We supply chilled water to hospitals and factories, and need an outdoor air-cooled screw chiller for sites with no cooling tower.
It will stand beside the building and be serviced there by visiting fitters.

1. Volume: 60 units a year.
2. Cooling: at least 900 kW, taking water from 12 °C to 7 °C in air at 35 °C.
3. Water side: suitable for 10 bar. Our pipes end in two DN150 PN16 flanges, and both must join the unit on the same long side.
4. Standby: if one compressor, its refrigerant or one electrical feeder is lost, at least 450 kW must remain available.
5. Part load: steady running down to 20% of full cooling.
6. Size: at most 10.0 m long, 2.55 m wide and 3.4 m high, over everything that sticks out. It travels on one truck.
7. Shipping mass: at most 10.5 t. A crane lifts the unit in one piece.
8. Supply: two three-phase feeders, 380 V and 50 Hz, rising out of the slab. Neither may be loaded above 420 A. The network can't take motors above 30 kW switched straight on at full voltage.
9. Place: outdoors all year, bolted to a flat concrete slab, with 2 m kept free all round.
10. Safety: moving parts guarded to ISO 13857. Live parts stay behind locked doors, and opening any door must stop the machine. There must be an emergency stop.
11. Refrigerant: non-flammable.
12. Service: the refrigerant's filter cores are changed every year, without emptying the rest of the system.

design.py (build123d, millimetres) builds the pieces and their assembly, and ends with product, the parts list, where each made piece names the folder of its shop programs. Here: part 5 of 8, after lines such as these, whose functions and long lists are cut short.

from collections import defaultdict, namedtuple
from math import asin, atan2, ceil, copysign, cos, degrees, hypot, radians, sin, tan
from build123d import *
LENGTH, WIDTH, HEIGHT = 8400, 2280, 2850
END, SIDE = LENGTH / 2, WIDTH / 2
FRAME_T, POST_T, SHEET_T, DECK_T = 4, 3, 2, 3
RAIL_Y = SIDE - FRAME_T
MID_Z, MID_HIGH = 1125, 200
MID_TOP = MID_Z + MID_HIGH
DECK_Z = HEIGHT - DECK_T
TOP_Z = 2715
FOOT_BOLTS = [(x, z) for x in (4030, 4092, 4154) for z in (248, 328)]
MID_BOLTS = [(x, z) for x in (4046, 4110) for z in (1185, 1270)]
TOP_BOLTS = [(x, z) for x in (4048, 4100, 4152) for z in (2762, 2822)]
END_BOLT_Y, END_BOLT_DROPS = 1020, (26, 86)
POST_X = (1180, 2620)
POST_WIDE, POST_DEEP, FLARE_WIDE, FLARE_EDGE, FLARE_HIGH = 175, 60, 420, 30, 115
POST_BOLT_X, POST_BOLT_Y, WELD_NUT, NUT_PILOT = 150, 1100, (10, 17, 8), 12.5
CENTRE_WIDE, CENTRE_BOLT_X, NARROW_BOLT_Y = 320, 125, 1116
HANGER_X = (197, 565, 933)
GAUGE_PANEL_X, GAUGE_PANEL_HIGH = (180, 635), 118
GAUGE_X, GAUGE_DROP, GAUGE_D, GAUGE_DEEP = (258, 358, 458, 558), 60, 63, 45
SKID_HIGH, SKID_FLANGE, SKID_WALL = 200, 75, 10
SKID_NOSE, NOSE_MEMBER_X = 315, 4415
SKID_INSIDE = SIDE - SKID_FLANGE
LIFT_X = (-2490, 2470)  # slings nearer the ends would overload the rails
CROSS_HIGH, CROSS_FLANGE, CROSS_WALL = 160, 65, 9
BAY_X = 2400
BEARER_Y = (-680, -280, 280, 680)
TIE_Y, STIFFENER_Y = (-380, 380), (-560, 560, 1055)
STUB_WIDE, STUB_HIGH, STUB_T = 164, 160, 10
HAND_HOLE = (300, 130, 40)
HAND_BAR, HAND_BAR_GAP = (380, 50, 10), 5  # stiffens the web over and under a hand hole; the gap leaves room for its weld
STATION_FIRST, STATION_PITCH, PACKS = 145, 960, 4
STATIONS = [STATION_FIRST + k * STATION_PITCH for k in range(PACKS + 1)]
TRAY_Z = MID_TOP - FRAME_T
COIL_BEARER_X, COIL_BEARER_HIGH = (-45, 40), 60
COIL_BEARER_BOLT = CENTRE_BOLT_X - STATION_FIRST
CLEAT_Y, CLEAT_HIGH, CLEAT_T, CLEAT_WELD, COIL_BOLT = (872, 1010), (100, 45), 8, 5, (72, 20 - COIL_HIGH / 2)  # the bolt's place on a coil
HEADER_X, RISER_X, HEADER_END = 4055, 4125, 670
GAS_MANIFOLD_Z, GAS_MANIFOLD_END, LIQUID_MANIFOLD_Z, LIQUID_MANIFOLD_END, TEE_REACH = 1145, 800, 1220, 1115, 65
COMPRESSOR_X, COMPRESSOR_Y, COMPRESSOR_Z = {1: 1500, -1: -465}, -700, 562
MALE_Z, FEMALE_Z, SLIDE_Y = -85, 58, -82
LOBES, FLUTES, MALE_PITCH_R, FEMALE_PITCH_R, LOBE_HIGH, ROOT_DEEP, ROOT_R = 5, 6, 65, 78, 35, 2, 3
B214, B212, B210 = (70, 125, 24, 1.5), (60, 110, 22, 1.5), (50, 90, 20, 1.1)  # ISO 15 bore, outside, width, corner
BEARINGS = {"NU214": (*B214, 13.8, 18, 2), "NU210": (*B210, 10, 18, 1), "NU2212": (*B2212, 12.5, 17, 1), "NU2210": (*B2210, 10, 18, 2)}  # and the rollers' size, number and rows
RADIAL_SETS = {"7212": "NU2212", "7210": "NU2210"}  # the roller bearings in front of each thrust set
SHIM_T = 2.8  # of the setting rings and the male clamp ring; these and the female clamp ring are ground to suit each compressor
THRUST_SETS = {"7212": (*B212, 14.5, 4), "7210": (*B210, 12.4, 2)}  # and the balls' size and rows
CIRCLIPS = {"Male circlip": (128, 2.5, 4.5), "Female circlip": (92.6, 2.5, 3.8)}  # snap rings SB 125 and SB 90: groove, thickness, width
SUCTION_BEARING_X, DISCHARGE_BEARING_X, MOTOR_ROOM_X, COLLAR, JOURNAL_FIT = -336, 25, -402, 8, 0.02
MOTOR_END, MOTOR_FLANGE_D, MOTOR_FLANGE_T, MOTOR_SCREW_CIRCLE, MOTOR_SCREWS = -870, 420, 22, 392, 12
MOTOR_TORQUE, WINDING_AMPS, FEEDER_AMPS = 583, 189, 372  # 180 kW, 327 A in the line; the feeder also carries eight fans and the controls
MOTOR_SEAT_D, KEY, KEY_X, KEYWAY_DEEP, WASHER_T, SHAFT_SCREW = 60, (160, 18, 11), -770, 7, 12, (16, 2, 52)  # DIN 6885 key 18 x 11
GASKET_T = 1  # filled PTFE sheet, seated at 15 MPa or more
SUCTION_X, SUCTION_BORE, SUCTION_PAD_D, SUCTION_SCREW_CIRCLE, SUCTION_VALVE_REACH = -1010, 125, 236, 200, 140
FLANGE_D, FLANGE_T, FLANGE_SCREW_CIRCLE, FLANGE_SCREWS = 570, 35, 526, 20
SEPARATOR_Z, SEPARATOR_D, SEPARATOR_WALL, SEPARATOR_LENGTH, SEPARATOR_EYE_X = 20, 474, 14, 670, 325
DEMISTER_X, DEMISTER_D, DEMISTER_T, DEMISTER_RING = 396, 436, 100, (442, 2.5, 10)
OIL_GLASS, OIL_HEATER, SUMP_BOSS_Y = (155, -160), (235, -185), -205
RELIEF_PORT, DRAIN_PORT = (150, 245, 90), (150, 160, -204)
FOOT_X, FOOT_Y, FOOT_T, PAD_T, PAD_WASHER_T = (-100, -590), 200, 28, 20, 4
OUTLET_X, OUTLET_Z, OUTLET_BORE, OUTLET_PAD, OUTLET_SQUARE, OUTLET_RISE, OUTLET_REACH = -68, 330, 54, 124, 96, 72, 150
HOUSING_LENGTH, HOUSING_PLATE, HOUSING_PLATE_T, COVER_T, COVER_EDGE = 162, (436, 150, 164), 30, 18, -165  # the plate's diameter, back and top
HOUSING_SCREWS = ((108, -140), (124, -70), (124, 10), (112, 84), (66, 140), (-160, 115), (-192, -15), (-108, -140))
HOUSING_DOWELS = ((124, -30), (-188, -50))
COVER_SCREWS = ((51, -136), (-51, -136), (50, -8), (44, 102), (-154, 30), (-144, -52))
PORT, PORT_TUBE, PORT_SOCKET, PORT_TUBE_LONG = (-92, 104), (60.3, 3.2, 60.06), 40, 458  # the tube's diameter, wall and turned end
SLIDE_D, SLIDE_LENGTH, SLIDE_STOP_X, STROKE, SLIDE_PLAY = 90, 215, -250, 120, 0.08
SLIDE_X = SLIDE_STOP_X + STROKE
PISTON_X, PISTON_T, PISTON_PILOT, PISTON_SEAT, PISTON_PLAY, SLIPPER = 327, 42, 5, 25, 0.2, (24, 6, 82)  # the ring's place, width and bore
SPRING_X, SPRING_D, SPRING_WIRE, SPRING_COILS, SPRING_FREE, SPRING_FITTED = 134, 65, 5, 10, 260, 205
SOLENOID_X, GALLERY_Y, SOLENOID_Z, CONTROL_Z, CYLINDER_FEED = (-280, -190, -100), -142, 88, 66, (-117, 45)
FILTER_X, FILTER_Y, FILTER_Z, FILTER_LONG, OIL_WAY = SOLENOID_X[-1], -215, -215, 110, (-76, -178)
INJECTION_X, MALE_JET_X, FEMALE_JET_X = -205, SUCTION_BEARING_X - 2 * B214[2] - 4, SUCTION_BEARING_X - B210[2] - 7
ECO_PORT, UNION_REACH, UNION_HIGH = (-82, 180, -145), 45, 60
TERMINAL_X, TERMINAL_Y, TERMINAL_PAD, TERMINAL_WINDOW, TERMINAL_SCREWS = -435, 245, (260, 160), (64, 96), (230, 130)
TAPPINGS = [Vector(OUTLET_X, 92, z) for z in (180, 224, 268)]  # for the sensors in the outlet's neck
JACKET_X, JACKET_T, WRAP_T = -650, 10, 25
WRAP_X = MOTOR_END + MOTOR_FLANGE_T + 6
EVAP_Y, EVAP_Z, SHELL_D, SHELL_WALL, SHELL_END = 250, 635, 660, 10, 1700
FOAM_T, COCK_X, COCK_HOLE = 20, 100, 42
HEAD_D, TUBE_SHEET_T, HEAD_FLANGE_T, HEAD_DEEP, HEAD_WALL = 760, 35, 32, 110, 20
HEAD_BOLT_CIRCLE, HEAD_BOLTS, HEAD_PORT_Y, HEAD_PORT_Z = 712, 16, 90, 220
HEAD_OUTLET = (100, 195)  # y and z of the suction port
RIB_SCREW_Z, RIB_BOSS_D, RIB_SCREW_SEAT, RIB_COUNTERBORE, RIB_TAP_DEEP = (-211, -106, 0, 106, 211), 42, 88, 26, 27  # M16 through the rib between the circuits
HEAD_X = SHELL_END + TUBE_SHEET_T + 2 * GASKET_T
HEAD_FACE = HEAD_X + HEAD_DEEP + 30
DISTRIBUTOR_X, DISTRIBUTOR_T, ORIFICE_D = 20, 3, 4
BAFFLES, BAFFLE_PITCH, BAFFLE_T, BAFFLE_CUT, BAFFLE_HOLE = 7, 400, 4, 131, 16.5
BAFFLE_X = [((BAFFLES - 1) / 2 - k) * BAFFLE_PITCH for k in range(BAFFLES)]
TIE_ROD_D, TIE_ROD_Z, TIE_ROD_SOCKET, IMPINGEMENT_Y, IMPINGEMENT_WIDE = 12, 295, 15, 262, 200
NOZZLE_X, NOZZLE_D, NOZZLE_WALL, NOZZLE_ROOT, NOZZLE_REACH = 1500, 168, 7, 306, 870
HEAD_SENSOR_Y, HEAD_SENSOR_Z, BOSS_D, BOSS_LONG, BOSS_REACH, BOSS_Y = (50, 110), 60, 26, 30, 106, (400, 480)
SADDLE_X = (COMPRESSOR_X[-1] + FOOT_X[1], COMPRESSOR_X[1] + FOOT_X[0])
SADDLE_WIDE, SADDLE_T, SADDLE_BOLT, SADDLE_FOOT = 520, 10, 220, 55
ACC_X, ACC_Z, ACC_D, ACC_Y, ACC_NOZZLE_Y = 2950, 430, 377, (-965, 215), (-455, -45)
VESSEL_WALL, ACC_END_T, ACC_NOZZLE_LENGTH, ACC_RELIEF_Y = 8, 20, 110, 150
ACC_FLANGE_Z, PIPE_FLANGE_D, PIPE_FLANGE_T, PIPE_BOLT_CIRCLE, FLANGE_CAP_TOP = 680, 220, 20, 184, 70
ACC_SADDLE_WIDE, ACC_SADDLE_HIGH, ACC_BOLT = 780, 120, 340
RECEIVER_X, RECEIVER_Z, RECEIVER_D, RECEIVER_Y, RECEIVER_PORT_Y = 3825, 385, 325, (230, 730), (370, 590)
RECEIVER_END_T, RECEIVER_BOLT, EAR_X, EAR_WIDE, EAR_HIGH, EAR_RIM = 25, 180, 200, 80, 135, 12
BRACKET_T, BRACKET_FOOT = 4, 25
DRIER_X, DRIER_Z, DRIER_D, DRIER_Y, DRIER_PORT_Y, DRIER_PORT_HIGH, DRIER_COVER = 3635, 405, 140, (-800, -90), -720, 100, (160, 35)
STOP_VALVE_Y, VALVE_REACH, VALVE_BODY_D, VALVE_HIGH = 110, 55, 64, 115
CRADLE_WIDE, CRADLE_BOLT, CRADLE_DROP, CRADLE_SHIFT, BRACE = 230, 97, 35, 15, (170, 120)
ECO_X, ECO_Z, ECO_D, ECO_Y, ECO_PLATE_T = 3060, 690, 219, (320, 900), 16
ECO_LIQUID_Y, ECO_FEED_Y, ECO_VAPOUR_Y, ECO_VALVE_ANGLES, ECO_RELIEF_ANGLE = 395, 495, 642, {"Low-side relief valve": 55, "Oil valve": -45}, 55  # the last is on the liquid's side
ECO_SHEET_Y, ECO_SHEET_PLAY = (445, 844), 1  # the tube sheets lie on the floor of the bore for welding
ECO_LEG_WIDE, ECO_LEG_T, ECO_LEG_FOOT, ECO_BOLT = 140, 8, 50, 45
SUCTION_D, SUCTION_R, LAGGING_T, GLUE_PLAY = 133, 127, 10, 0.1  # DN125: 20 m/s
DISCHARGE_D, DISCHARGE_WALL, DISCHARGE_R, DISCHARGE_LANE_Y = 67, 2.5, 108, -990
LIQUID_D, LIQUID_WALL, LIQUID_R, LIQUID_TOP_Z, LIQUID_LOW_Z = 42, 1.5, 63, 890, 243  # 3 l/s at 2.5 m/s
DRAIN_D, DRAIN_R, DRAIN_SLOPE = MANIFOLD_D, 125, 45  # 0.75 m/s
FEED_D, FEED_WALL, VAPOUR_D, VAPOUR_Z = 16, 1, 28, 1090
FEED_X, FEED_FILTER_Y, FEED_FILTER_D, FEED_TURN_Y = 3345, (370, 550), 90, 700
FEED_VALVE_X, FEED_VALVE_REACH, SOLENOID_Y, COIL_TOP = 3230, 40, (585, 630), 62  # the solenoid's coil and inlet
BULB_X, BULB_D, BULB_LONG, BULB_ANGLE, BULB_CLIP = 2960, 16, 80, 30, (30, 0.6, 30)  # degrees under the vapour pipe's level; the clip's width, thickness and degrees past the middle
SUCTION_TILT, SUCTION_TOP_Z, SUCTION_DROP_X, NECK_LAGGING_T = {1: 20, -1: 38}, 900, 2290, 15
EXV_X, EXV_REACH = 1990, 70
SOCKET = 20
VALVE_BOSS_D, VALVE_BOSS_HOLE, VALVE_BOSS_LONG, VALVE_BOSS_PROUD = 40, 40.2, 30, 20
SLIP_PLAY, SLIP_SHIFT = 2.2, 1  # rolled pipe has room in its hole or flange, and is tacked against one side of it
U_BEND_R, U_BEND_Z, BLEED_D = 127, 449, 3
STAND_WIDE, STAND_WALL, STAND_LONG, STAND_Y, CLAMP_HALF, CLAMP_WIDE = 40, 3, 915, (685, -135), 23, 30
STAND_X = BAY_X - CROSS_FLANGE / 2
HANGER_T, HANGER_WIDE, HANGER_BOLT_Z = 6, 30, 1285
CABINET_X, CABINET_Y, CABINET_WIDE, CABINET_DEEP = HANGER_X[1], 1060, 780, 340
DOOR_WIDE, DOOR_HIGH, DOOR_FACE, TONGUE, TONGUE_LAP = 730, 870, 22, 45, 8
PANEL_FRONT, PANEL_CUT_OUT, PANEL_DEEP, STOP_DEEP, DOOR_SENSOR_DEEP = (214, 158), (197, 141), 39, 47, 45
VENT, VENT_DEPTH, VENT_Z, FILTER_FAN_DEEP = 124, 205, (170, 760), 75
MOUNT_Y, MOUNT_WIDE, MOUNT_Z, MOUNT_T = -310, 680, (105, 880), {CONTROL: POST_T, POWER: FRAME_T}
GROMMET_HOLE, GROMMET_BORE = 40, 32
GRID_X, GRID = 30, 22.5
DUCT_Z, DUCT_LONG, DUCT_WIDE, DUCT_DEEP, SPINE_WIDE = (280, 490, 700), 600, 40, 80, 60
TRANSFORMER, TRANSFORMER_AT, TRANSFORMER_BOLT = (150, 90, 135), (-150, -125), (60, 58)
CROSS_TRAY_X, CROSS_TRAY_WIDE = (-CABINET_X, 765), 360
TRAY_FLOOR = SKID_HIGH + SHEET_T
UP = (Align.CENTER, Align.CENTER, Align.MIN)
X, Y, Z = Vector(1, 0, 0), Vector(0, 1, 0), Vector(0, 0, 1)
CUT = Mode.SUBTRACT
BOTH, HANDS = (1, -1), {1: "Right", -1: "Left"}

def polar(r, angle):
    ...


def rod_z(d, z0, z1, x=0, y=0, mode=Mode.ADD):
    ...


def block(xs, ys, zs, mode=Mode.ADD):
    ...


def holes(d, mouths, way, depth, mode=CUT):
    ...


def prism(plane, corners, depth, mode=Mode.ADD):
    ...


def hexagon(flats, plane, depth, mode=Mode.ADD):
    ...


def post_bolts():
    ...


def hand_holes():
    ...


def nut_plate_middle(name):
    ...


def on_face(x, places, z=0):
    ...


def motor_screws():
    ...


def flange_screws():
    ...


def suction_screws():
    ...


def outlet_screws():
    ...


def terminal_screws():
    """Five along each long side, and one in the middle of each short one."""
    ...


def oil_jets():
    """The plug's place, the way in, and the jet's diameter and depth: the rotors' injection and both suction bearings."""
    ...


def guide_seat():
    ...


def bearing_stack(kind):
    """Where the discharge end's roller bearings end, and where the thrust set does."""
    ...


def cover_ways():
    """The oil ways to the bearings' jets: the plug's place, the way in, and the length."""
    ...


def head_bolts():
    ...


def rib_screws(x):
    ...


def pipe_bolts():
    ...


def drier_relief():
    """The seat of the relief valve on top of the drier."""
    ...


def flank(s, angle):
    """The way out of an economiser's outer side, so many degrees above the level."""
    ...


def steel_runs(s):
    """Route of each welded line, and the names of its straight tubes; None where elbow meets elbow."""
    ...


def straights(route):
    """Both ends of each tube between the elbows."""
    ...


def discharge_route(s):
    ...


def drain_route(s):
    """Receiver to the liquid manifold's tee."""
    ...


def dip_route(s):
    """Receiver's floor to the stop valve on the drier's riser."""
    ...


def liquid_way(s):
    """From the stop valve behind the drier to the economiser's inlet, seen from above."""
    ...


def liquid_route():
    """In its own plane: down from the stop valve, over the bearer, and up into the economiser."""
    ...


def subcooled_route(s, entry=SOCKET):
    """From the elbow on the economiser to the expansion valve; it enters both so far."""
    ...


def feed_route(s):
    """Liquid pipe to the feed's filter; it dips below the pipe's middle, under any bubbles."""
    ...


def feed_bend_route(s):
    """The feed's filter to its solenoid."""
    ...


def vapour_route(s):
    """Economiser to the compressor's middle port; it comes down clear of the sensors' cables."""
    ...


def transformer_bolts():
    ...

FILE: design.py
def make_transformer():
    wide, deep, high = TRANSFORMER
    with BuildPart() as transformer:
        block((-wide / 2, wide / 2), (-TRANSFORMER_BOLT[1] - 12, TRANSFORMER_BOLT[1] + 12), (0, 3))
        block((-wide / 2, wide / 2), (-deep / 2, deep / 2), (0, high - 12))  # core
        with BuildSketch(Plane.XY.offset(28)):  # windings
            RectangleRounded(wide - 54, deep + 50, 20)
        extrude(amount=high - 65)
        block((-50, 50), (-15, 15), (0, high))  # terminals
        holes(8, transformer_bolts(), Z, 3)
    return transformer.part


def make_wiring_duct():
    """With its cover."""
    with BuildPart() as duct:
        block((-DUCT_LONG / 2, DUCT_LONG / 2), (0, DUCT_DEEP), (-DUCT_WIDE / 2, DUCT_WIDE / 2))
        block((-DUCT_LONG / 2, DUCT_LONG / 2), (2, DUCT_DEEP - 2), (1.5 - DUCT_WIDE / 2, DUCT_WIDE / 2 - 1.5), CUT)
        with BuildSketch(Plane((0, DUCT_DEEP / 2, 0))):
            with GridLocations(GRID, 0, 25, 1):
                Rectangle(17, DUCT_DEEP - 16)
        extrude(amount=DUCT_WIDE, both=True, mode=CUT)
    return duct.part


def make_upright_duct():
    """With its cover; its side is cut away for each wiring duct."""
    half, zs = SPINE_WIDE / 2, (DUCT_Z[0] - 50, DUCT_Z[-1] + 50)
    with BuildPart() as duct:
        block((-half, half), (0, DUCT_DEEP), zs)
        block((1.5 - half, half - 1.5), (2, DUCT_DEEP - 2), zs, CUT)
        for z in DUCT_Z:
            block((0, half), (2, DUCT_DEEP - 2), (z - 30, z + 30), CUT)
    return duct.part


def cable_gland(thread, flats, high, bore):
    """Its seal, with a hole for each cable, is drawn as one bore."""
    with BuildPart() as gland:
        rod_z(thread, -12, 0)
        hexagon(flats, Plane.XY, 0.24 * high)
        rod_z(flats - 5, 0, high)
        chamfer(gland.faces().sort_by(Axis.Z)[-1].edges(), 4)
        hexagon(flats, Plane.XY.offset(0.4 * high), 0.4 * high)
        rod_z(bore, -12, high, mode=CUT)
    return gland.part


def make_grommet(t=SHEET_T):
    with BuildPart() as grommet:
        rod_z(GROMMET_HOLE + 8, 0, 2.2)
        rod_z(GROMMET_HOLE, -t, 0)
        rod_z(GROMMET_HOLE + 3, -t - 2.2, -t)
        rod_z(GROMMET_BORE, -t - 2.2, 2.2, mode=CUT)
    return grommet.part


def cabinet_vent(back):
    """A louvred filter, its grille on z = 0; one that reaches further back than its mat has a fan."""
    with BuildPart() as vent:
        Box(VENT + 24.5, VENT + 24.5, 14, align=UP)
        chamfer(vent.edges().group_by(Axis.Z)[-1], 6)
        block((0.5 - VENT / 2, VENT / 2 - 0.5), (0.5 - VENT / 2, VENT / 2 - 0.5), (-back, 0))
        for s in BOTH:  # catches
            prism(Plane.XZ.offset(-15), [(s * (VENT / 2 - 0.5), -SHEET_T), (s * (VENT / 2 + 0.6), -SHEET_T), (s * (VENT / 2 - 0.5), -12)], 30)
        rod_z(VENT - 9, -back, 1, mode=CUT)
        if back > 18:
            rod_z(46, -back, -20)
            block((-VENT / 2 + 1, VENT / 2 - 1), (-4, 4), (-back, 4 - back))
        with BuildSketch():
            with GridLocations(0, 12, 1, 8):
                Rectangle(0.85 * VENT, 6)
        extrude(amount=14, mode=CUT)
    return vent.part


def make_door_sensor():
    with BuildPart() as sensor:
        rod_z(18, -DOOR_SENSOR_DEEP, 0)
        hexagon(24, Plane.XY, 4)
        rod_z(16.5, 4, DOOR_FACE - SHEET_T - 3)
    return sensor.part


def make_weld_stud():
    with BuildPart() as stud:
        rod_z(7.5, 0, 1)
        rod_z(6, 1, 16)
    return stud.part


# Fasteners


def flange_bolt(d, length):
    flats, high, flange = {6: (10, 6.6, 14.2), 8: (13, 8.1, 17.9), 10: (15, 9.2, 22.3)}[d]
    with BuildPart() as bolt:
        hexagon(flats, Plane.XY, high)
        rod_z(flange, 0, 2)
        rod_z(d, -length, 0)
    return bolt.part


def hexagon_bolt(d, length):
    with BuildPart() as bolt:
        hexagon(1.5 * d, Plane.XY, 0.625 * d)
        rod_z(d, -length, 0)
    return bolt.part


def cap_screw(d, length):
    head, key = {10: (16, 8), 12: (18, 10), 16: (24, 14)}[d]
    with BuildPart() as screw:
        rod_z(head, 0, d)
        rod_z(d, -length, 0)
        hexagon(key, Plane.XY.offset(0.45 * d), d, CUT)
    return screw.part


def hexagon_nut(d, flats, high):
    with BuildPart() as nut:
        hexagon(flats, Plane.XY, high)
        rod_z(d, 0, high, mode=CUT)
    return nut.part


def make_weld_nut():
    """DIN 929: its collar centres it in the sheet's hole."""
    with BuildPart() as nut:
        add(hexagon_nut(*WELD_NUT))
        rod_z(NUT_PILOT, -1.15, 0)
        rod_z(WELD_NUT[0], -1.15, 0, mode=CUT)
    return nut.part


def make_tapping_screw():
    with BuildPart() as screw:
        rod_z(12, 0, 4.6)
        rod_z(6.3, -16, 0)
    return screw.part


# Layout: where each copy stands, what holds it, and when it goes in

PLACES, BODIES = defaultdict(list), defaultdict(list, frame=[])
JOINS, JOINTS, STOPS, COUPLES, SPRINGS, DRIVES = [], [], [], [], [], []


def join(kind, copy, *others):
    JOINS.extend([copy, other, kind] for other in others)


def facing(point, way):
    """A place whose z points that way."""
    return Plane(point, z_dir=way).location


def along(point, way):
    """A place whose x points that way."""
    return Plane(point, x_dir=way, z_dir=way.cross(X if abs(way.Z) > 0.5 else Z).cross(way)).location


def half_turn(s):
    return Rot(0, 0, 90 - 90 * s)


def inside(cabinet, x, depth, z):
    return Vector(cabinet * CABINET_X + x, CABINET_Y + MOUNT_Y + depth, SKID_HIGH + z)


class Unit:
    """A sub-assembly: its place in the machine, and its steps of assembly."""

    def __init__(self, name, place=Location()):
        self.name, self.place, self.steps = name, place, []

    def point(self, *point):
        return list((self.place * Pos(*point)).position)

    def way(self, way):
        return [round(q, 6) for q in (self.place * Pos(Vector(way))).position - self.place.position]

    def copy(self, piece, place=Location(), body=None):
        PLACES[piece].append(self.place * place)
        name = f"{piece}-{len(PLACES[piece])}"
        if body:
            BODIES[body].append(name)
        return name

    def step(self, copies, way=None, travel=0):
        """The way is a direction, a list of moves from the place outward, or a word for what is formed in place."""
        step = {"put": copies}
        if isinstance(way, str):
            step["in_place"] = way
        elif isinstance(way, list):
            step["path"] = [self.way(move) for move in way]
        elif way is not None:
            step |= {"from": self.way(way), "travel": travel}
        self.steps.append(step)
        return copies

    def put(self, piece, place=Location(), way=None, travel=0, body=None):
        return self.step([self.copy(piece, place, body)], way, travel)[0]

    def put_all(self, piece, places, way, travel, body=None):
        return self.step([self.copy(piece, place, body) for place in places], way, travel)

    def screws(self, piece, points, way, travel=25, body=None):
        return self.put_all(piece, [facing(point, way[0] if isinstance(way, list) else way) for point in points], way, travel, body)

    def fit(self, unit, way, travel=0):
        self.steps.append({"group": unit.name, "steps": unit.steps})
        self.step(["@" + unit.name], way, travel)


def lay_skid(unit):
    front = unit.put("Front skid rail", Pos(0, -SKID_INSIDE, SKID_HIGH))
    ends = unit.put_all("End member", [half_turn(s) * Pos(x, 0, SKID_HIGH) for s, x in ((1, END - SKID_FLANGE), (-1, END - SKID_FLANGE), (1, NOSE_MEMBER_X))], Z, 250)
    bays = unit.put_all("Bay member", [half_turn(-s) * Pos(CROSS_FLANGE / 2 - BAY_X, 0, SKID_HIGH) for s in BOTH], Z, 250)
    crosses = unit.put_all("Cross member", [Pos(COMPRESSOR_X[s] + x, 0, SKID_HIGH) for s in BOTH for x in FOOT_X], Z, 250)
    for y in TIE_Y:
        join("weld", unit.put("Nose tie", Pos(END - SKID_FLANGE + SKID_WALL, y, SKID_HIGH - SKID_WALL), Y, 1600), ends[0], ends[2])
    rear = unit.put("Rear skid rail", Pos(0, SKID_INSIDE, SKID_HIGH), Y, 100)
    for member in ends + bays + crosses:
        join("weld", member, front, rear)
    bars = [Pos(x, SKID_INSIDE, SKID_HIGH + z + u * ((HAND_HOLE[1] + HAND_BAR[2]) / 2 + HAND_BAR_GAP)) for u in (-1, 1) for x, z in hand_holes()]
    join("weld", rear, *unit.put_all("Hand hole bar", bars, Z, 250))
    for s, end, bay in zip(BOTH, ends, bays):
        for y in BEARER_Y:
            bearer = unit.put("Rear bearer" if y > 0 else "Front bearer", Pos(s * BAY_X, y, SKID_HIGH) * half_turn(s), Z, 350)
            join("weld", bearer, end, bay)
            if y < 0:
                cradle = unit.put("Drier cradle", Pos(s * DRIER_X, y + CRADLE_SHIFT, SKID_HIGH), Z, 250)
                join("weld", cradle, bearer)
                if y == BEARER_Y[0]:
                    join("weld", unit.put("Cradle brace", Pos(s * (DRIER_X - (CRADLE_WIDE + BRACE[0]) / 2), y, SKID_HIGH), Z, 250), bearer, cradle)
    trays = [unit.put(f"{place} cable tray", Pos(0, 0, SKID_HIGH), Z, 250) for place in ("Rear", "Front")]
    join("weld", trays[0], *bays, *crosses)
    join("weld", trays[1], *crosses)
    for x, member in zip(CROSS_TRAY_X, (crosses[2], crosses[1])):
        join("weld", unit.put("Cross cable tray", Pos(x, 0, SKID_HIGH) * Rot(0, 0, 90), Z, 250), member, *trays)
    for side, rail in zip(BOTH, (rear, front)):
        join("weld", rail, *unit.put_all("Lifting plate", [Pos(x, side * SIDE, SKID_HIGH / 2) * Rot(90 * side, 0, 0) for x in LIFT_X], Y * side, 50))
        join("weld", rail, *unit.put_all("Post stub", [Pos(s * FOOT_BOLTS[2][0], side * RAIL_Y, SKID_HIGH) * half_turn(-side) for s in BOTH], Z, 250))
    join("weld", ends[2], *unit.put_all("Nose stiffener", [Plane((NOSE_MEMBER_X + SKID_WALL + SKID_FLANGE, y - STUB_T / 2, SKID_WALL), x_dir=-X, z_dir=Y).location for y in STIFFENER_Y], X, 120))


def ring_name(kind, ring):
    """The rings of a matched set stay together."""
    return f"{kind} {ring} ring" + "s" * ((BEARINGS | THRUST_SETS)[kind][-1] > 1)


def bearing(unit, kind, x, z, body):
    place = facing((x, 0, z), X)
    return unit.step([unit.copy(ring_name(kind, "outer"), place), unit.copy(ring_name(kind, "inner"), place, body)], X, 300)

def compressor(s, n):
    unit = Unit(f"compressor {n}", Pos(COMPRESSOR_X[s], COMPRESSOR_Y, COMPRESSOR_Z))
    male_body, female_body, slide_body = f"male rotor {n}", f"female rotor {n}", f"slide valve {n}"
    casing = unit.put("Main casing")
    suction_end = [("NU214", facing((SUCTION_BEARING_X - 2 * B214[2], 0, MALE_Z), X)), ("NU210", facing((SUCTION_BEARING_X - B210[2], 0, FEMALE_Z), X))]
    for kind, place in suction_end:
        join("press", unit.put(ring_name(kind, "outer"), place, X, 400), casing)
    for piece, z in zip(CIRCLIPS, (MALE_Z, FEMALE_Z)):
        unit.put(piece, facing((SUCTION_BEARING_X, 0, z), X), X, 400)
    slide = unit.put("Slide valve", Pos(SLIDE_X, SLIDE_Y, 0), X, 200, slide_body)
    unit.screws("Guide screw", [guide_seat()], -Y, 200)
    unit.put("Slide rod", Pos(SLIDE_X + SLIDE_LENGTH, SLIDE_Y, 0), X, 50, slide_body)
    join("press", casing, *unit.screws("Dowel", on_face(-20, HOUSING_DOWELS), X, 400))
    pair = Unit(f"rotor pair {n}", unit.place)
    male, female = pair.put("Male rotor", Pos(0, 0, MALE_Z), body=male_body), pair.put("Female rotor", Pos(0, 0, FEMALE_Z), Z, 50, female_body)
    for kind, place in reversed(suction_end):  # heated, and shrunk on against the collars
        rotor, body = (male, male_body) if kind == "NU214" else (female, female_body)
        join("press", rotor, pair.put(ring_name(kind, "inner"), place, -X, 560, body))
    unit.fit(pair, X, 1150)
    housing = unit.put("Discharge casing", Location(), X, 320)
    unit.screws("Cap screw M16x55", on_face(HOUSING_PLATE_T, HOUSING_SCREWS), X, 400)
    for sex, kind, z, rotor, body in (("Male", "7212", MALE_Z, male, male_body), ("Female", "7210", FEMALE_Z, female, female_body)):
        thrust, end = bearing_stack(kind)
        unit.put(f"{sex} setting ring", Pos(DISCHARGE_BEARING_X - SHIM_T, 0, z), X, 300, body)
        (outer, inner), (_, balls) = bearing(unit, RADIAL_SETS[kind], DISCHARGE_BEARING_X, z, body), bearing(unit, kind, thrust, z, body)
        join("press", outer, housing)
        join("press", rotor, inner, balls)
        unit.screws(f"{sex} lock nut", [(end, 0, z)], X, 230, body)
        unit.put(f"{sex} clamp ring", Pos(end, 0, z), X, 230)
    spring = unit.put("Slide spring", facing((SPRING_X, SLIDE_Y, 0), X), X, 230)
    ringed = Unit(f"piston {n}", unit.place * Pos(PISTON_X, SLIDE_Y, 0))
    piston = ringed.put("Slide piston", body=slide_body)
    ringed.put("Slipper ring", Pos(SLIPPER[0] + 0.1, 0, 0), X, 30, slide_body)
    unit.fit(ringed, X, 50)
    unit.screws("Cap screw M12x40", [(PISTON_X + PISTON_SEAT, SLIDE_Y, 0)], X, 60, slide_body)
    cover = unit.put("Cylinder cover", Pos(HOUSING_LENGTH, 0, 0), X, 290)
    unit.screws("Cap screw M10x35", [(HOUSING_LENGTH + COVER_T, y, z) for y, z in COVER_SCREWS], X, 250)
    for plug, way, _ in cover_ways():
        unit.screws("Gallery plug", [plug + X * HOUSING_LENGTH], -way, 250)
    join("press", unit.put("Discharge tube", Pos(HOUSING_LENGTH - PORT_SOCKET, *PORT), X, 280), housing)

    join("press", unit.put("Rotor key", Pos(KEY_X, 0, MALE_Z + MOTOR_SEAT_D / 2 - KEYWAY_DEEP), [Z * 20, -X * 250], body=male_body), male)
    motor = Pos(MOTOR_END, 0, MALE_Z)
    stator_core, _ = unit.step([unit.copy(piece, motor) for piece in ("Motor stator core", "Motor winding")], -X, 500)
    rotor_core, _ = unit.step([unit.copy(piece, motor, male_body) for piece in ("Motor rotor core", "Motor cage")], -X, 520)
    join("press", stator_core, casing)
    unit.put("Rotor washer", Pos(MOTOR_END - WASHER_T, 0, MALE_Z), -X, 100, male_body)
    unit.screws("Cap screw M16x55", [(MOTOR_END - WASHER_T, 0, MALE_Z)], -X, 150, male_body)
    unit.put("Motor gasket", Pos(MOTOR_END - GASKET_T, 0, MALE_Z), -X, 100)
    motor_cover = unit.put("Motor cover", Pos(MOTOR_END - GASKET_T, 0, MALE_Z), -X, 100)
    unit.screws("Cap screw M12x40", [(MOTOR_END - GASKET_T - MOTOR_FLANGE_T, y, MALE_Z + z) for y, z in motor_screws()], -X, 180)
    join("press", unit.put("Suction strainer", Pos(SUCTION_X + GASKET_T, 0, MALE_Z), -X, 120), motor_cover)
    unit.put("Suction gasket", Pos(SUCTION_X, 0, MALE_Z), -X, 50)
    unit.put(f"{HANDS[s]} suction valve", Pos(SUCTION_X, 0, MALE_Z) * Rot(SUCTION_TILT[s], 0, 0), -X, 50)
    for y, z in suction_screws():
        unit.screws("Cap screw M16x40", [(SUCTION_X - 20, y, MALE_Z + z)], [-X * 42, Vector(0, y, z) * 4])

    separator = Unit(f"separator {n}", unit.place * Pos(GASKET_T, 0, SEPARATOR_Z))
    shell = separator.put("Oil separator")
    join("press", separator.put("Demister", Pos(DEMISTER_X, 0, 0), -X, 520), shell)
    separator.put("Demister circlip", facing((DEMISTER_X - DEMISTER_RING[1], 0, 0), X), -X, 420)
    join("glue", separator.put("Rating plate", Pos(170, 0, 0) * Rot(148, 0, 0), -Y, 100), shell)
    unit.put("Separator gasket", Pos(0, 0, SEPARATOR_Z), X, 600)
    unit.fit(separator, X, 600)
    for side in BOTH:
        unit.screws("Cap screw M16x60", [(GASKET_T + FLANGE_T, y, SEPARATOR_Z + z) for y, z in flange_screws() if y * side > 0], [X * 65, Y * (side * 400)])
    unit.screws("Oil sight glass", [(GASKET_T + OIL_GLASS[0], SUMP_BOSS_Y, SEPARATOR_Z + OIL_GLASS[1])], -Y, 100)
    unit.screws("Oil heater", [(GASKET_T + OIL_HEATER[0], SUMP_BOSS_Y, SEPARATOR_Z + OIL_HEATER[1])], -Y, 350)
    unit.screws("Oil filter", [(FILTER_X, FILTER_Y, FILTER_Z)], -Y, 300)
    unit.screws("Capacity solenoid", [(x, GALLERY_Y, SOLENOID_Z) for x in SOLENOID_X], Z, 300)
    for plug, way, _, _ in oil_jets():
        unit.screws("Gallery plug", [plug], -way, 250)
    unit.put("Economiser union", Pos(ECO_PORT), Y, 150)
    for piece, mouth in (("Compressor relief valve", RELIEF_PORT), ("Oil valve", DRAIN_PORT)):
        unit.put(piece, Plane(Vector(mouth) + (GASKET_T, 0, SEPARATOR_Z), x_dir=-Z, z_dir=Y).location, Y, 200)
    for piece, mouth in zip(("Discharge probe", "Pressure switch", "Pressure transmitter"), TAPPINGS):
        unit.screws(piece, [mouth], Y, 300)
    unit.put("Terminal gasket", Pos(TERMINAL_X, TERMINAL_Y, MALE_Z), Y, 200)
    unit.put("Terminal box", Pos(TERMINAL_X, TERMINAL_Y, MALE_Z), Y, 220)
    unit.screws("Cap screw M10x35", [(TERMINAL_X + x, TERMINAL_Y + 16, MALE_Z + z) for x, z in terminal_screws()], Y, 160)

    JOINTS.extend({"name": body, "type": "hinge", "on": "frame", "moves": body, "at": unit.point(0, 0, z), "axis": [-1, 0, 0]} for body, z in ((male_body, MALE_Z), (female_body, FEMALE_Z)))
    JOINTS.append({"name": slide_body, "type": "slide", "on": "frame", "moves": slide_body, "at": unit.point(0, SLIDE_Y, 0), "axis": [-1, 0, 0], "range": [0, STROKE]})
    COUPLES.append({"follows": female_body, "drive": male_body, "ratio": -LOBES / FLUTES, "between": [female, male]})
    STOPS.extend([{"joint": slide_body, "at": 0, "between": [piston, cover]}, {"joint": slide_body, "at": STROKE, "between": [slide, casing]}])
    SPRINGS.append({"copy": spring, "from": ["frame", unit.point(SPRING_X, SLIDE_Y, 0)], "to": [slide_body, unit.point(SPRING_X + SPRING_FITTED, SLIDE_Y, 0)]})
    DRIVES.append({"joint": male_body, "by": [stator_core, rotor_core], "rated": MOTOR_TORQUE, "peak": 1400, "speed": 2950 * 6, "brake": False})
    DRIVES.append({"joint": slide_body, "by": [cover, piston], "rated": 5700, "peak": 5700, "speed": 4, "brake": False})  # 9 bar of oil
    return unit, casing, motor_cover


def compressor_flows(s):
    """Vapour from the suction valve to the discharge valve, and oil from the sump to the gallery's far end."""
    origin = Vector(COMPRESSOR_X[s], COMPRESSOR_Y, COMPRESSOR_Z)
    ways = (("R134a", 20, (SUCTION_X - 60, 0, MALE_Z), (OUTLET_X, 0, OUTLET_Z + OUTLET_RISE)), ("oil", 6, (GASKET_T + 10, *OIL_WAY), (FEMALE_JET_X, GALLERY_Y, MALE_Z)))
    return [{"of": medium, "bar": 24, "bore": bore, "in": list(origin + inlet), "out": list(origin + outlet)} for medium, bore, inlet, outlet in ways]


def lay_compressor(unit, s, n):
    built, casing, motor_cover = compressor(s, n)
    feet = [Vector(COMPRESSOR_X[s] + x, COMPRESSOR_Y + side * FOOT_Y, SKID_HIGH) for x in FOOT_X for side in BOTH]
    unit.put_all("Rubber pad", [along(foot, Z) for foot in feet], Z, 50)
    unit.fit(built, Z, 1000)
    unit.screws("Hexagon bolt M16x80", [foot - Z * CROSS_WALL for foot in feet], [-Z * 85, X * 80, -Z * 250])
    unit.put_all("Rubber washer", [along(foot + Z * (PAD_T + FOOT_T), Z) for foot in feet], Z, 30)
    unit.screws("Locking nut", [foot + Z * (PAD_T + FOOT_T + PAD_WASHER_T) for foot in feet], Z, 25)  # run down until the rubber begins to bulge
    return [("Motor wrap", built.place * Pos(WRAP_X, 0, MALE_Z), casing), ("Motor jacket", built.place * Pos(SUCTION_X, 0, MALE_Z), motor_cover),
            ("Motor jacket end", built.place * Pos(SUCTION_X - JACKET_T, 0, MALE_Z), f"Motor jacket-{n}")]


def valve_on_boss(unit, piece, shell, crown, out, turn=Location()):
    seat = crown + out * VALVE_BOSS_PROUD
    join("weld", unit.put("Valve boss", along(seat, -out), out, 50), shell)
    unit.put(piece, facing(seat, out) * turn, out, 150)


def baffle_cage(place):
    unit = Unit("baffle cage", place)
    sheet = unit.put("Tube sheet", Pos(SHELL_END, 0, 0))
    rods = unit.put_all("Tie rod", [Pos(BAFFLE_X[-1] - 20, 0, s * TIE_ROD_Z) for s in BOTH], -X, 50)
    join("weld", sheet, *rods)
    plate = unit.put("Impingement plate", Pos(BAFFLE_X[0] + BAFFLE_T, IMPINGEMENT_Y, 0), Y, 50)
    for k, x in enumerate(BAFFLE_X, 1):
        join("weld", unit.put("Baffle", Pos(x, 0, 0) * Rot(180 * k, 0, 0), -X, x - BAFFLE_X[-1] + 50), *rods)
    join("weld", plate, sheet, "Baffle-1")
    return unit, sheet


def lay_evaporator(machine):
    unit = Unit("evaporator", Pos(0, EVAP_Y, EVAP_Z))
    shell = unit.put("Evaporator shell")
    foam = [("Shell lagging", unit.place, shell)]
    join("weld", shell, *unit.put_all("Evaporator saddle", [Pos(x, 0, SKID_HIGH - EVAP_Z) * Rot(0, 0, -90) for x in SADDLE_X], -Z, 150))  # their webs stand at the cross members' backs
    cage, sheet = baffle_cage(unit.place)
    unit.fit(cage, X, 2 * SHELL_END)
    sheets = (sheet, unit.put("Tube sheet", half_turn(-1) * Pos(SHELL_END, 0, 0), -X, 50))
    join("weld", shell, *sheets)
    join("crimp", unit.put("Evaporator tube set", Location(), X, 2 * HEAD_FACE), *sheets)  # roller-expanded
    for n, s in enumerate(BOTH, 1):
        nozzle = unit.put("Water nozzle" if s > 0 else "Outlet nozzle", along((s * NOZZLE_X, NOZZLE_ROOT, 0), Y) * Rot(90 - 90 * s, 0, 0), Y, 100)
        join("weld", nozzle, *unit.put_all("Sensor boss", [along((s * (NOZZLE_X - BOSS_REACH), y, 0), X * s) for y in BOSS_Y[:n]], [X * (-s * 50), Y * 600], 0))
        join("weld", nozzle, shell, unit.put("Water flange", along((s * NOZZLE_X, NOZZLE_REACH, SLIP_SHIFT), Y), Y, 50))
        unit.put("Head gasket", half_turn(s) * Pos(SHELL_END + TUBE_SHEET_T, 0, 0), X * s, 50)
        necked = Unit(f"head {n}", unit.place * half_turn(s))
        head = necked.put("Evaporator head", Pos(HEAD_X, 0, 0))
        join("weld", head, necked.put("Return neck", Pos(HEAD_FACE, *HEAD_OUTLET), X, 50), necked.put("Distributor", Pos(HEAD_X + DISTRIBUTOR_X, 0, 0), -X, 50))
        unit.fit(necked, X * s, 50)
        unit.screws("Hexagon bolt M20x65", [(s * (HEAD_X + HEAD_FLANGE_T), y, z) for y, z in head_bolts()], X * s, 200)
        unit.screws("Cap screw M16x110", rib_screws(s * (HEAD_X + RIB_SCREW_SEAT)), X * s, 200)
        for piece, x, under in (("Head lagging", SHELL_END, head), ("Head lagging ring", SHELL_END - FOAM_T, sheets[n - 1]), ("Head lagging end", HEAD_X + HEAD_DEEP, head)):
            foam.append((piece, unit.place * half_turn(s) * Pos(x, 0, 0), under))
    for s in BOTH:
        valve_on_boss(unit, "Drain cock", shell, Vector(COCK_X, 0, s * SHELL_D / 2), Z * s)
    machine.fit(unit, Z, 500)
    feet = [Vector(x, EVAP_Y + s * SADDLE_BOLT, SKID_HIGH) for x in SADDLE_X for s in BOTH]
    machine.screws("Hexagon bolt M16x40", [foot + Z * SADDLE_T for foot in feet], [Z * 45, X * 120, -Z * 200])
    machine.screws("Nut M16", [foot - Z * CROSS_WALL for foot in feet], [-Z * 30, X * 80, -Z * 250])
    return foam


def evaporator_sensors(s):
    """What each measures at this end: its kind, its port's mouth, and the way that it faces."""
    head = [Vector(s * HEAD_FACE, EVAP_Y + s * y, EVAP_Z + HEAD_SENSOR_Z) for y in HEAD_SENSOR_Y]
    nozzle = [Vector(s * (NOZZLE_X - BOSS_REACH), EVAP_Y + y, EVAP_Z) for y in BOSS_Y]
    sensors = {"LP": ("Pressure transmitter", head[0], X * s), "TS": ("Temperature probe", head[1], X * s), "TW": ("Temperature probe", nozzle[0], X * -s)}
    return sensors | ({"FS": ("Flow switch", nozzle[1], X * -s)} if s < 0 else {})


def bolt_down(unit, x, reach, ys, z=SKID_HIGH + BRACKET_T):
    for s in BOTH:
        unit.screws("Frame bolt", [(x + s * reach, y, z) for y in ys], [Z * 21, Y * 70, -Z * 450])


def lay_suction_side(machine, s, n):
    unit = Unit(f"accumulator {n}", Pos(s * ACC_X, 0, 0))
    shell = unit.put("Accumulator shell", Pos(0, ACC_Y[0], ACC_Z))
    foam = [("Accumulator lagging", unit.place * Pos(0, ACC_Y[0], ACC_Z), shell)]
    trap = Unit(f"oil trap {n}", unit.place * Pos(0, ACC_NOZZLE_Y[0] - U_BEND_R, U_BEND_Z))
    bend = trap.put("Accumulator bend")
    join("weld", bend, trap.put("Accumulator nozzle", along((0, -U_BEND_R, 0), Z), Z, 50))
    nozzles = [unit.put(piece, along((0, y, ACC_FLANGE_Z), -Z), Z, 300) for piece, y in zip(("Accumulator dip tube", "Accumulator nozzle"), ACC_NOZZLE_Y)]
    unit.fit(trap, -Y, 650)
    join("weld", bend, nozzles[0])
    for y, out in zip(ACC_Y, (-Y, Y)):
        end = unit.put("Accumulator end", along((0, y, ACC_Z), out), out, 50)
        join("weld", end, shell)
        foam.append(("Accumulator lagging end", unit.place * along((0, y, ACC_Z), out) * Pos(ACC_END_T, 0, 0), end))
    join("weld", shell, *unit.put_all("Accumulator saddle", [Pos(0, y, SKID_HIGH) for y in BEARER_Y[:2]], -Z, 100))
    for nozzle, y in zip(nozzles, ACC_NOZZLE_Y):
        join("weld", nozzle, shell, unit.put("Nozzle flange", along((0, y + SLIP_SHIFT, ACC_FLANGE_Z), -Z), Z, 50))
    valve_on_boss(unit, "Low-side relief valve", shell, Vector(0, ACC_RELIEF_Y, ACC_Z + ACC_D / 2), Z, half_turn(-s))
    machine.fit(unit, Z, 1000)
    bolt_down(machine, s * ACC_X, ACC_BOLT, BEARER_Y[:2])
    for kind, (route, names) in steel_runs(s).items():
        seat, run, welded, before = Vector(route[-1]) + Y * SLIP_SHIFT, Unit(f"{kind} line {n}"), [f"{HANDS[s]} suction valve-1"] if kind == "suction" else [], None
        for name, (a, _), start, end in zip(names, straights(route), route, route[1:]):
            way = (Vector(end) - Vector(start)).normalized()
            if before is not None:
                bend = Plane(a - before * SUCTION_R, x_dir=-way, z_dir=before.cross(way)).location
                welded.append(run.put("Steel elbow", bend, before, 50))
                foam.append(("Elbow lagging", bend, welded[-1]))
            if name:
                welded.append(f"{name}-{n}" if name == "Return neck" else run.put(name, along(a, way), way, 50))  # that neck comes with the evaporator's head
                foam.append((f"{name} lagging", along(a, way), welded[-1]))
            before = way
        welded.append(run.put("Pipe flange", along(seat, Z), -Z, 50))
        for pair in zip(welded, welded[1:]):
            join("weld", *pair)
        machine.put("Pipe gasket", along(seat, -Z), Z, 50)
        machine.fit(run, Z, 700)
        for x, y in pipe_bolts():
            machine.screws("Hexagon bolt M16x40", [seat + (x, y, PIPE_FLANGE_T)], [Z * 42, Vector(x, y) * 0.8, X * (s * 320), Z * 600])
        foam.append(("Flange cap", Pos(seat - Z * GASKET_T), welded[-1]))
    return foam


def economiser(s, n):
    """Gives the unit, its shell and its lagging."""
    unit = Unit(f"economiser {n}", Pos(s * ECO_X, 0, ECO_Z))
    shell, low = unit.put(f"{HANDS[s]} economiser shell", Pos(0, ECO_Y[0], 0)), -ECO_SHEET_PLAY / 2
    foam = [(f"{HANDS[s]} economiser lagging", unit.place * Pos(0, ECO_Y[0], 0), shell)]
    sheets = [unit.put("Economiser tube sheet", Pos(0, y, low), out, 200) for y, out in zip(ECO_SHEET_Y, (-Y, Y))]
    join("crimp", unit.put("Economiser tube set", Pos(0, ECO_SHEET_Y[0], low), Y, ECO_Y[1] - ECO_Y[0]), *sheets)  # roller-expanded
    plate = unit.put("Pass plate", Pos(0, ECO_Y[0], 0), -Y, 200)
    ends = [unit.put("Economiser end", along((0, y, 0), out), out, 50) for y, out in zip(ECO_Y, (-Y, Y))]
    foam += [("Economiser lagging end", PLACES["Economiser end"][k - 2] * Pos(ECO_PLATE_T, 0, 0), end) for k, end in enumerate(ends)]
    join("weld", plate, sheets[0], ends[0])
    join("weld", shell, *sheets, *ends, *unit.put_all("Economiser leg", [Pos(0, y, SKID_HIGH - ECO_Z) * half_turn(-1) for y in BEARER_Y[2:]], -Z, 100))
    for piece, angle in ECO_VALVE_ANGLES.items():
        valve_on_boss(unit, piece, shell, Y * ECO_FEED_Y + flank(s, angle) * (ECO_D / 2), flank(s, angle))
    out = flank(s, ECO_RELIEF_ANGLE)  # for liquid shut in between drier and expansion valve
    valve_on_boss(unit, "Relief valve", shell, Y * ECO_LIQUID_Y + out * (ECO_D / 2), out, half_turn(s))
    stub = unit.put("Economiser stub", along((0, ECO_LIQUID_Y, ECO_D / 2 - SOCKET), Z), Z, 50)
    elbow = unit.put("Liquid elbow", Pos(0, ECO_LIQUID_Y, LIQUID_TOP_Z - VALVE_REACH - ECO_Z) * half_turn(s), Z, 50)
    join("solder", stub, shell, elbow)
    join("solder", elbow, f"{HANDS[s]} subcooled pipe-1")
    return unit, shell, foam


def lay_feed(machine, s, n, liquid, shell):
    """A part of the liquid goes through filter, solenoid and expansion valve into the economiser's shell."""
    over = Rot(0, 90 - 90 * s, 0)
    valve = machine.put("Economiser valve", Pos(s * FEED_VALVE_X, ECO_FEED_Y, ECO_Z) * over, X * s, 60)
    solenoid = machine.put("Economiser solenoid", Pos(s * FEED_VALVE_X, SOLENOID_Y[0], ECO_Z), Y, 40)
    branch = Unit(f"economiser feed {n}")
    riser, strainer = branch.put("Feed pipe", Pos(feed_route(s)[0])), branch.put("Feed filter", Pos(s * FEED_X, FEED_FILTER_Y[0], ECO_Z), Y, 40)
    machine.fit(branch, Z, 100)
    join("solder", valve, shell, solenoid)
    join("solder", riser, liquid, strainer)
    join("solder", machine.put("Feed bend", Pos(feed_bend_route(s)[0]) * over, Y, 40), strainer, solenoid)


def bulb_place(s):
    """On the level run of the vapour pipe, next to the economiser."""
    return Pos(s * BULB_X, ECO_VAPOUR_Y, VAPOUR_Z) * Rot(BULB_ANGLE, 0, 0)


def lay_liquid_side(machine, s, n):
    """All copper joints are brazed by torch."""
    valve = machine.put("Expansion valve", Pos(s * EXV_X, EVAP_Y + s * HEAD_PORT_Y, EVAP_Z - HEAD_PORT_Z) * half_turn(s), X * s, 60)
    line = machine.put(f"{HANDS[s]} subcooled pipe", Pos(subcooled_route(s)[0]), X * s, 40)
    join("solder", valve, f"Evaporator head-{n}", line)
    unit, cooler, foam = economiser(s, n)
    machine.fit(unit, [X * (s * 170), Z * 1100])
    for u in BOTH:
        machine.screws("Frame bolt", [(s * ECO_X + u * ECO_BOLT, y, SKID_HIGH + ECO_LEG_T) for y in BEARER_Y[2:]], [Z * 21, X * (u * 200)])

    drier = machine.put("Filter drier", Pos(s * DRIER_X, DRIER_Y[0], DRIER_Z), Z, 300)
    cradles = [y + CRADLE_SHIFT for y in BEARER_Y[:2]]
    machine.put_all("Drier strap", [Pos(s * DRIER_X, y, DRIER_Z) for y in cradles], Z, 120)
    bolt_down(machine, s * DRIER_X, CRADLE_BOLT, cradles, DRIER_Z - CRADLE_DROP + SHEET_T)
    machine.put("Relief valve", Pos(Vector(s * DRIER_X, DRIER_Y[0], DRIER_Z) + drier_relief()) * half_turn(-s), Z, 150)
    glass = machine.put("Liquid sight glass", Pos(s * DRIER_X, DRIER_Y[1], DRIER_Z), Y, 40)
    outlet = machine.put("Liquid stop valve", along((s * DRIER_X, STOP_VALVE_Y, DRIER_Z), Y), Y, 40)
    liquid = machine.put("Liquid pipe", along((s * DRIER_X, STOP_VALVE_Y, liquid_route()[0].Z), liquid_way(s).normalized()), [-Z * (SOCKET + 1), X * (s * 300), Z * 800])
    join("solder", glass, drier, outlet)
    join("solder", liquid, outlet, cooler)
    lay_feed(machine, s, n, liquid, cooler)

    unit = Unit(f"receiver {n}", Pos(s * RECEIVER_X, 0, 0))
    shell = unit.put("Receiver shell", Pos(0, RECEIVER_Y[0], RECEIVER_Z))
    join("weld", shell, *[unit.put("Receiver end", along((0, y, RECEIVER_Z), out), out, 50) for y, out in zip(RECEIVER_Y, (-Y, Y))])
    join("weld", shell, *unit.put_all("Receiver saddle", [Pos(0, y, SKID_HIGH) for y in BEARER_Y[2:]], -Z, 200))
    valve_on_boss(unit, "Relief valve", shell, Vector(0, sum(RECEIVER_Y) / 2, RECEIVER_Z + RECEIVER_D / 2), Z, half_turn(-s))
    machine.fit(unit, Z, 1100)
    bolt_down(machine, s * RECEIVER_X, RECEIVER_BOLT, BEARER_Y[2:])

    # The right inlet valve has its spindle upright, the left one toward the front
    unit, (foot, top, end) = Unit(f"drier inlet {n}"), dip_route(s)
    ahead, swing = (end - top).normalized(), 2 * degrees(atan2(RECEIVER_X - DRIER_X, RECEIVER_PORT_Y[0] - DRIER_PORT_Y))
    dip = unit.put("Dip pipe", Pos(foot) * Rot(0, 0, swing * (s < 0)))
    inlet = unit.put("Liquid stop valve", Plane((s * DRIER_X, DRIER_PORT_Y, LIQUID_TOP_Z), *(ahead, Z)[::s]).location, ahead, 40)
    riser = unit.put("Liquid riser", along((s * DRIER_X, DRIER_PORT_Y, DRIER_Z + DRIER_PORT_HIGH - SOCKET), Z), -Z, 40)
    machine.fit(unit, Z, 400)
    join("solder", dip, shell, inlet)
    join("solder", riser, inlet, drier)
    join("solder", machine.put("Drain pipe", Pos(drain_route(s)[0]) * half_turn(s), Z, 100), shell)
    vapour = machine.put(f"{HANDS[s]} vapour pipe", Pos(vapour_route(s)[0]), Z, 700)
    join("solder", vapour, cooler, f"Economiser union-{n}")
    join("snap", machine.put("Valve bulb", bulb_place(s), Vector(0, *polar(-1, BULB_ANGLE)), 40), vapour)
    return [*foam, (f"{HANDS[s]} subcooled lagging", Pos(subcooled_route(s, 0)[0]), line)]


def lay_stands(machine, s, n):
    """Posts on the skid's members clamp the economiser's vapour pipe."""
    reach, tail = CLAMP_HALF + STAND_WIDE / 2, vapour_route(s)[2][0]
    posts = [(Vector(s * STAND_X, STAND_Y[0], SKID_HIGH), Y, f"Bay member-{n}"), (Vector(tail - reach, STAND_Y[1], TRAY_FLOOR), -X, "Front cable tray-1")]
    if s < 0:
        posts.append((Vector(SADDLE_X[0], STAND_Y[0], SKID_HIGH), Y, "Cross member-4"))
    for foot, out, under in posts:
        unit, place = Unit(f"stand {len(PLACES['Pipe stand']) + 1}"), along(Vector(foot.X, foot.Y, VAPOUR_Z) - out * reach, out)
        stand, base = unit.put("Pipe stand", Pos(foot)), unit.put("Pipe clamp base", place, -out, 30)
        join("weld", stand, base, under)
        machine.fit(unit, [out * 20, Z * 1000])
        join("clamp", machine.put("Pipe clamp cap", place, [-out * 20, Z * 100]), f"{HANDS[s]} vapour pipe-1")


def lay_liquid_manifold(machine, s, n):
    unit = Unit(f"liquid manifold {n}", Pos(s * HEADER_X, 0, LIQUID_MANIFOLD_Z))
    tee = unit.put("Drain tee", Pos(0, RECEIVER_PORT_Y[1], 0) * Rot(0, s * DRAIN_SLOPE, 0))
    for piece, side in (("Liquid manifold", -1), ("Short liquid manifold", 1)):
        tube = unit.put(piece, Location(), Y * side, 50)
        join("solder", tube, tee, unit.put("Manifold plug", facing(Y * (side * LIQUID_MANIFOLD_END), Y * side), Y * side, 30))
    machine.fit(unit, Z.rotate(Axis.Y, s * DRAIN_SLOPE), 100)
    join("solder", f"Drain pipe-{n}", tee)


def lay_discharge_line(machine, s, n):
    unit, pad = Unit(f"discharge line {n}"), Vector(COMPRESSOR_X[s] + OUTLET_X, COMPRESSOR_Y, COMPRESSOR_Z + OUTLET_Z)
    line = unit.put(f"{HANDS[s]} discharge pipe", Pos(discharge_route(s)[0]))
    join("solder", line, unit.put("Discharge valve", Pos(pad), -X, 40))
    manifold = unit.put("Gas manifold", Pos(s * RISER_X, 0, GAS_MANIFOLD_Z), Y, 50)
    join("solder", manifold, line, unit.put("Manifold plug", facing((s * RISER_X, GAS_MANIFOLD_END, GAS_MANIFOLD_Z), Y), Y, 30))
    machine.put("Outlet gasket", Pos(pad - Z * GASKET_T), Z, 400)
    machine.fit(unit, Z, 400)
    machine.screws("Cap screw M12x40", [pad + (x, y, 18) for x, y in outlet_screws()], Z, 150)
    lay_liquid_manifold(machine, s, n)


def side_frame(s, side):
    """Two rails, two mullions and two flared posts, welded."""
    unit = Unit(f"side frame {len(PLACES['Mullion']) // 2 + 1}", Pos(0, side * RAIL_Y, 0) * half_turn(-side))
    way, hand = -s * side, "Right" if s != side else "Left"
    middle = unit.put(f"{hand} middle rail", Pos(0, 0, MID_Z))
    mullions = unit.put_all("Mullion", [Pos(way * x, 0, MID_TOP) for x in POST_X], Z, 50)
    posts = unit.put_all("Flared post", [Pos(way * x, 0, SKID_HIGH) for x in POST_X], -Z, 50)
    join("weld", middle, *mullions, *posts)
    for post, x in zip(posts, POST_X):
        join("weld", post, *unit.put_all("Post cheek", [Pos(way * x + POST_WIDE / 2, FRAME_T, SKID_HIGH), Pos(way * x - POST_WIDE / 2, FRAME_T, MID_Z) * Rot(0, 180, 0)], Y, 100))
    top = unit.put(f"{hand} top rail", Pos(0, 0, TOP_Z), Z, 50)
    join("weld", top, *mullions)
    for rail, plate in ((middle, "Middle nut plate"), (top, "Top nut plate")):
        x, z = nut_plate_middle(plate)
        join("weld", rail, unit.put(plate, Pos(way * x, FRAME_T, z), Y, 80))
    return unit


def end_rail(place):
    unit, (x, z) = Unit(f"end rail {len(PLACES['End rail']) + 1}", place), nut_plate_middle("End nut plate")
    join("weld", unit.put("End rail"), *unit.put_all("End nut plate", [Pos(u * x, FRAME_T, z) for u in BOTH], Y, 80))
    return unit


def coil_bearer(s, x):
    unit = Unit(f"coil bearer {len(PLACES['Coil bearer']) + 1}", half_turn(s) * Pos(x, 0, TRAY_Z))
    bearer = unit.put("Coil bearer")
    join("weld", bearer, *unit.screws("Weld nut", [(COIL_BEARER_BOLT, u * NARROW_BOLT_Y, -FRAME_T) for u in BOTH], -Z, 80))
    if x in STATIONS[::PACKS]:
        join("weld", bearer, *unit.put_all("Coil cleat", [Location(), Pos(-CLEAT_T, 0, 0) * half_turn(-1)], Z, 50))
    return unit

def lay_frame(unit):
    for side in (-1, 1):
        out = Y * side
        round_post = [-out * 50, X * 400, out * 300]
        for s in BOTH:
            unit.fit(side_frame(s, side), out, 150)
        unit.screws("Frame bolt", [(s * x, side * POST_BOLT_Y, SKID_HIGH + FRAME_T) for x in post_bolts()[:-1] for s in BOTH], [Z * 21, -out * 50, Z * 160, X * 270, out * 300])
        for piece, y, low, top in (("Lower centre post", POST_BOLT_Y, SKID_HIGH, MID_Z), ("Upper centre post", NARROW_BOLT_Y, MID_TOP, TOP_Z)):
            unit.put(piece, Pos(0, side * SIDE, low) * half_turn(-side), out, 100)
            unit.screws("Frame bolt", [(s * CENTRE_BOLT_X, side * y, top - POST_T) for s in BOTH], [-Z * 25, *round_post])
        unit.screws("Frame bolt", [(s * CENTRE_BOLT_X, side * POST_BOLT_Y, SKID_HIGH + POST_T) for s in BOTH], [Z * 25, *round_post])
        if side < 0:
            for s, x in [(s, x) for s in BOTH for x in STATIONS]:
                unit.fit(coil_bearer(s, x), Y, WIDTH + 50)
        unit.screws("Frame bolt", [(s * CENTRE_BOLT_X, side * NARROW_BOLT_Y, MID_TOP + POST_T) for s in BOTH], [Z * 25, *round_post])
        unit.screws("Frame bolt", [(s * (x + COIL_BEARER_BOLT), side * NARROW_BOLT_Y, MID_TOP) for s in BOTH for x in STATIONS[1:]], [Z * 25, out * 300])
        for s in BOTH:
            unit.put("Right corner post" if s != side else "Left corner post", Pos(s * END, side * SIDE, SKID_HIGH) * half_turn(-side), out, 200)
            if side < 0:
                for top in (MID_TOP, DECK_Z):
                    unit.fit(end_rail(Pos(s * (END - FRAME_T), 0, top - MID_HIGH) * Rot(0, 0, 90 * s)), Y, WIDTH)
            unit.screws("Frame bolt", [(s * END, side * END_BOLT_Y, top - drop) for top in (MID_TOP, DECK_Z) for drop in END_BOLT_DROPS], X * s)
        unit.screws("Frame bolt", [(s * x, side * SIDE, z) for s in BOTH for x, z in FOOT_BOLTS + MID_BOLTS + TOP_BOLTS], out)
    for s in BOTH:
        x = min(s * (STATIONS[PACKS // 2] + edge) for edge in COIL_BEARER_X)
        unit.put("Pipe hanger", Pos(x, DISCHARGE_LANE_Y, GAS_MANIFOLD_Z), [-Z * 36, Y * 78, -Z * 190, -Y * 400])
        unit.screws("Frame bolt", [(x - POST_T, DISCHARGE_LANE_Y, HANGER_BOLT_Z)], [-X * 40, Z * 200, -Y * 300])
    unit.put("Gauge panel", Pos(GAUGE_PANEL_X[0], -RAIL_Y, MID_Z), -Y, 100)
    unit.screws("Frame bolt", [(x, -POST_BOLT_Y, MID_Z - SHEET_T) for x in HANGER_X[:2]], -Z)
    for gauge in unit.put_all("Pressure gauge", [Pos(x, -RAIL_Y, MID_Z - GAUGE_DROP) for x in GAUGE_X], -Y, 60):
        join("clamp", gauge, "Gauge panel-1")
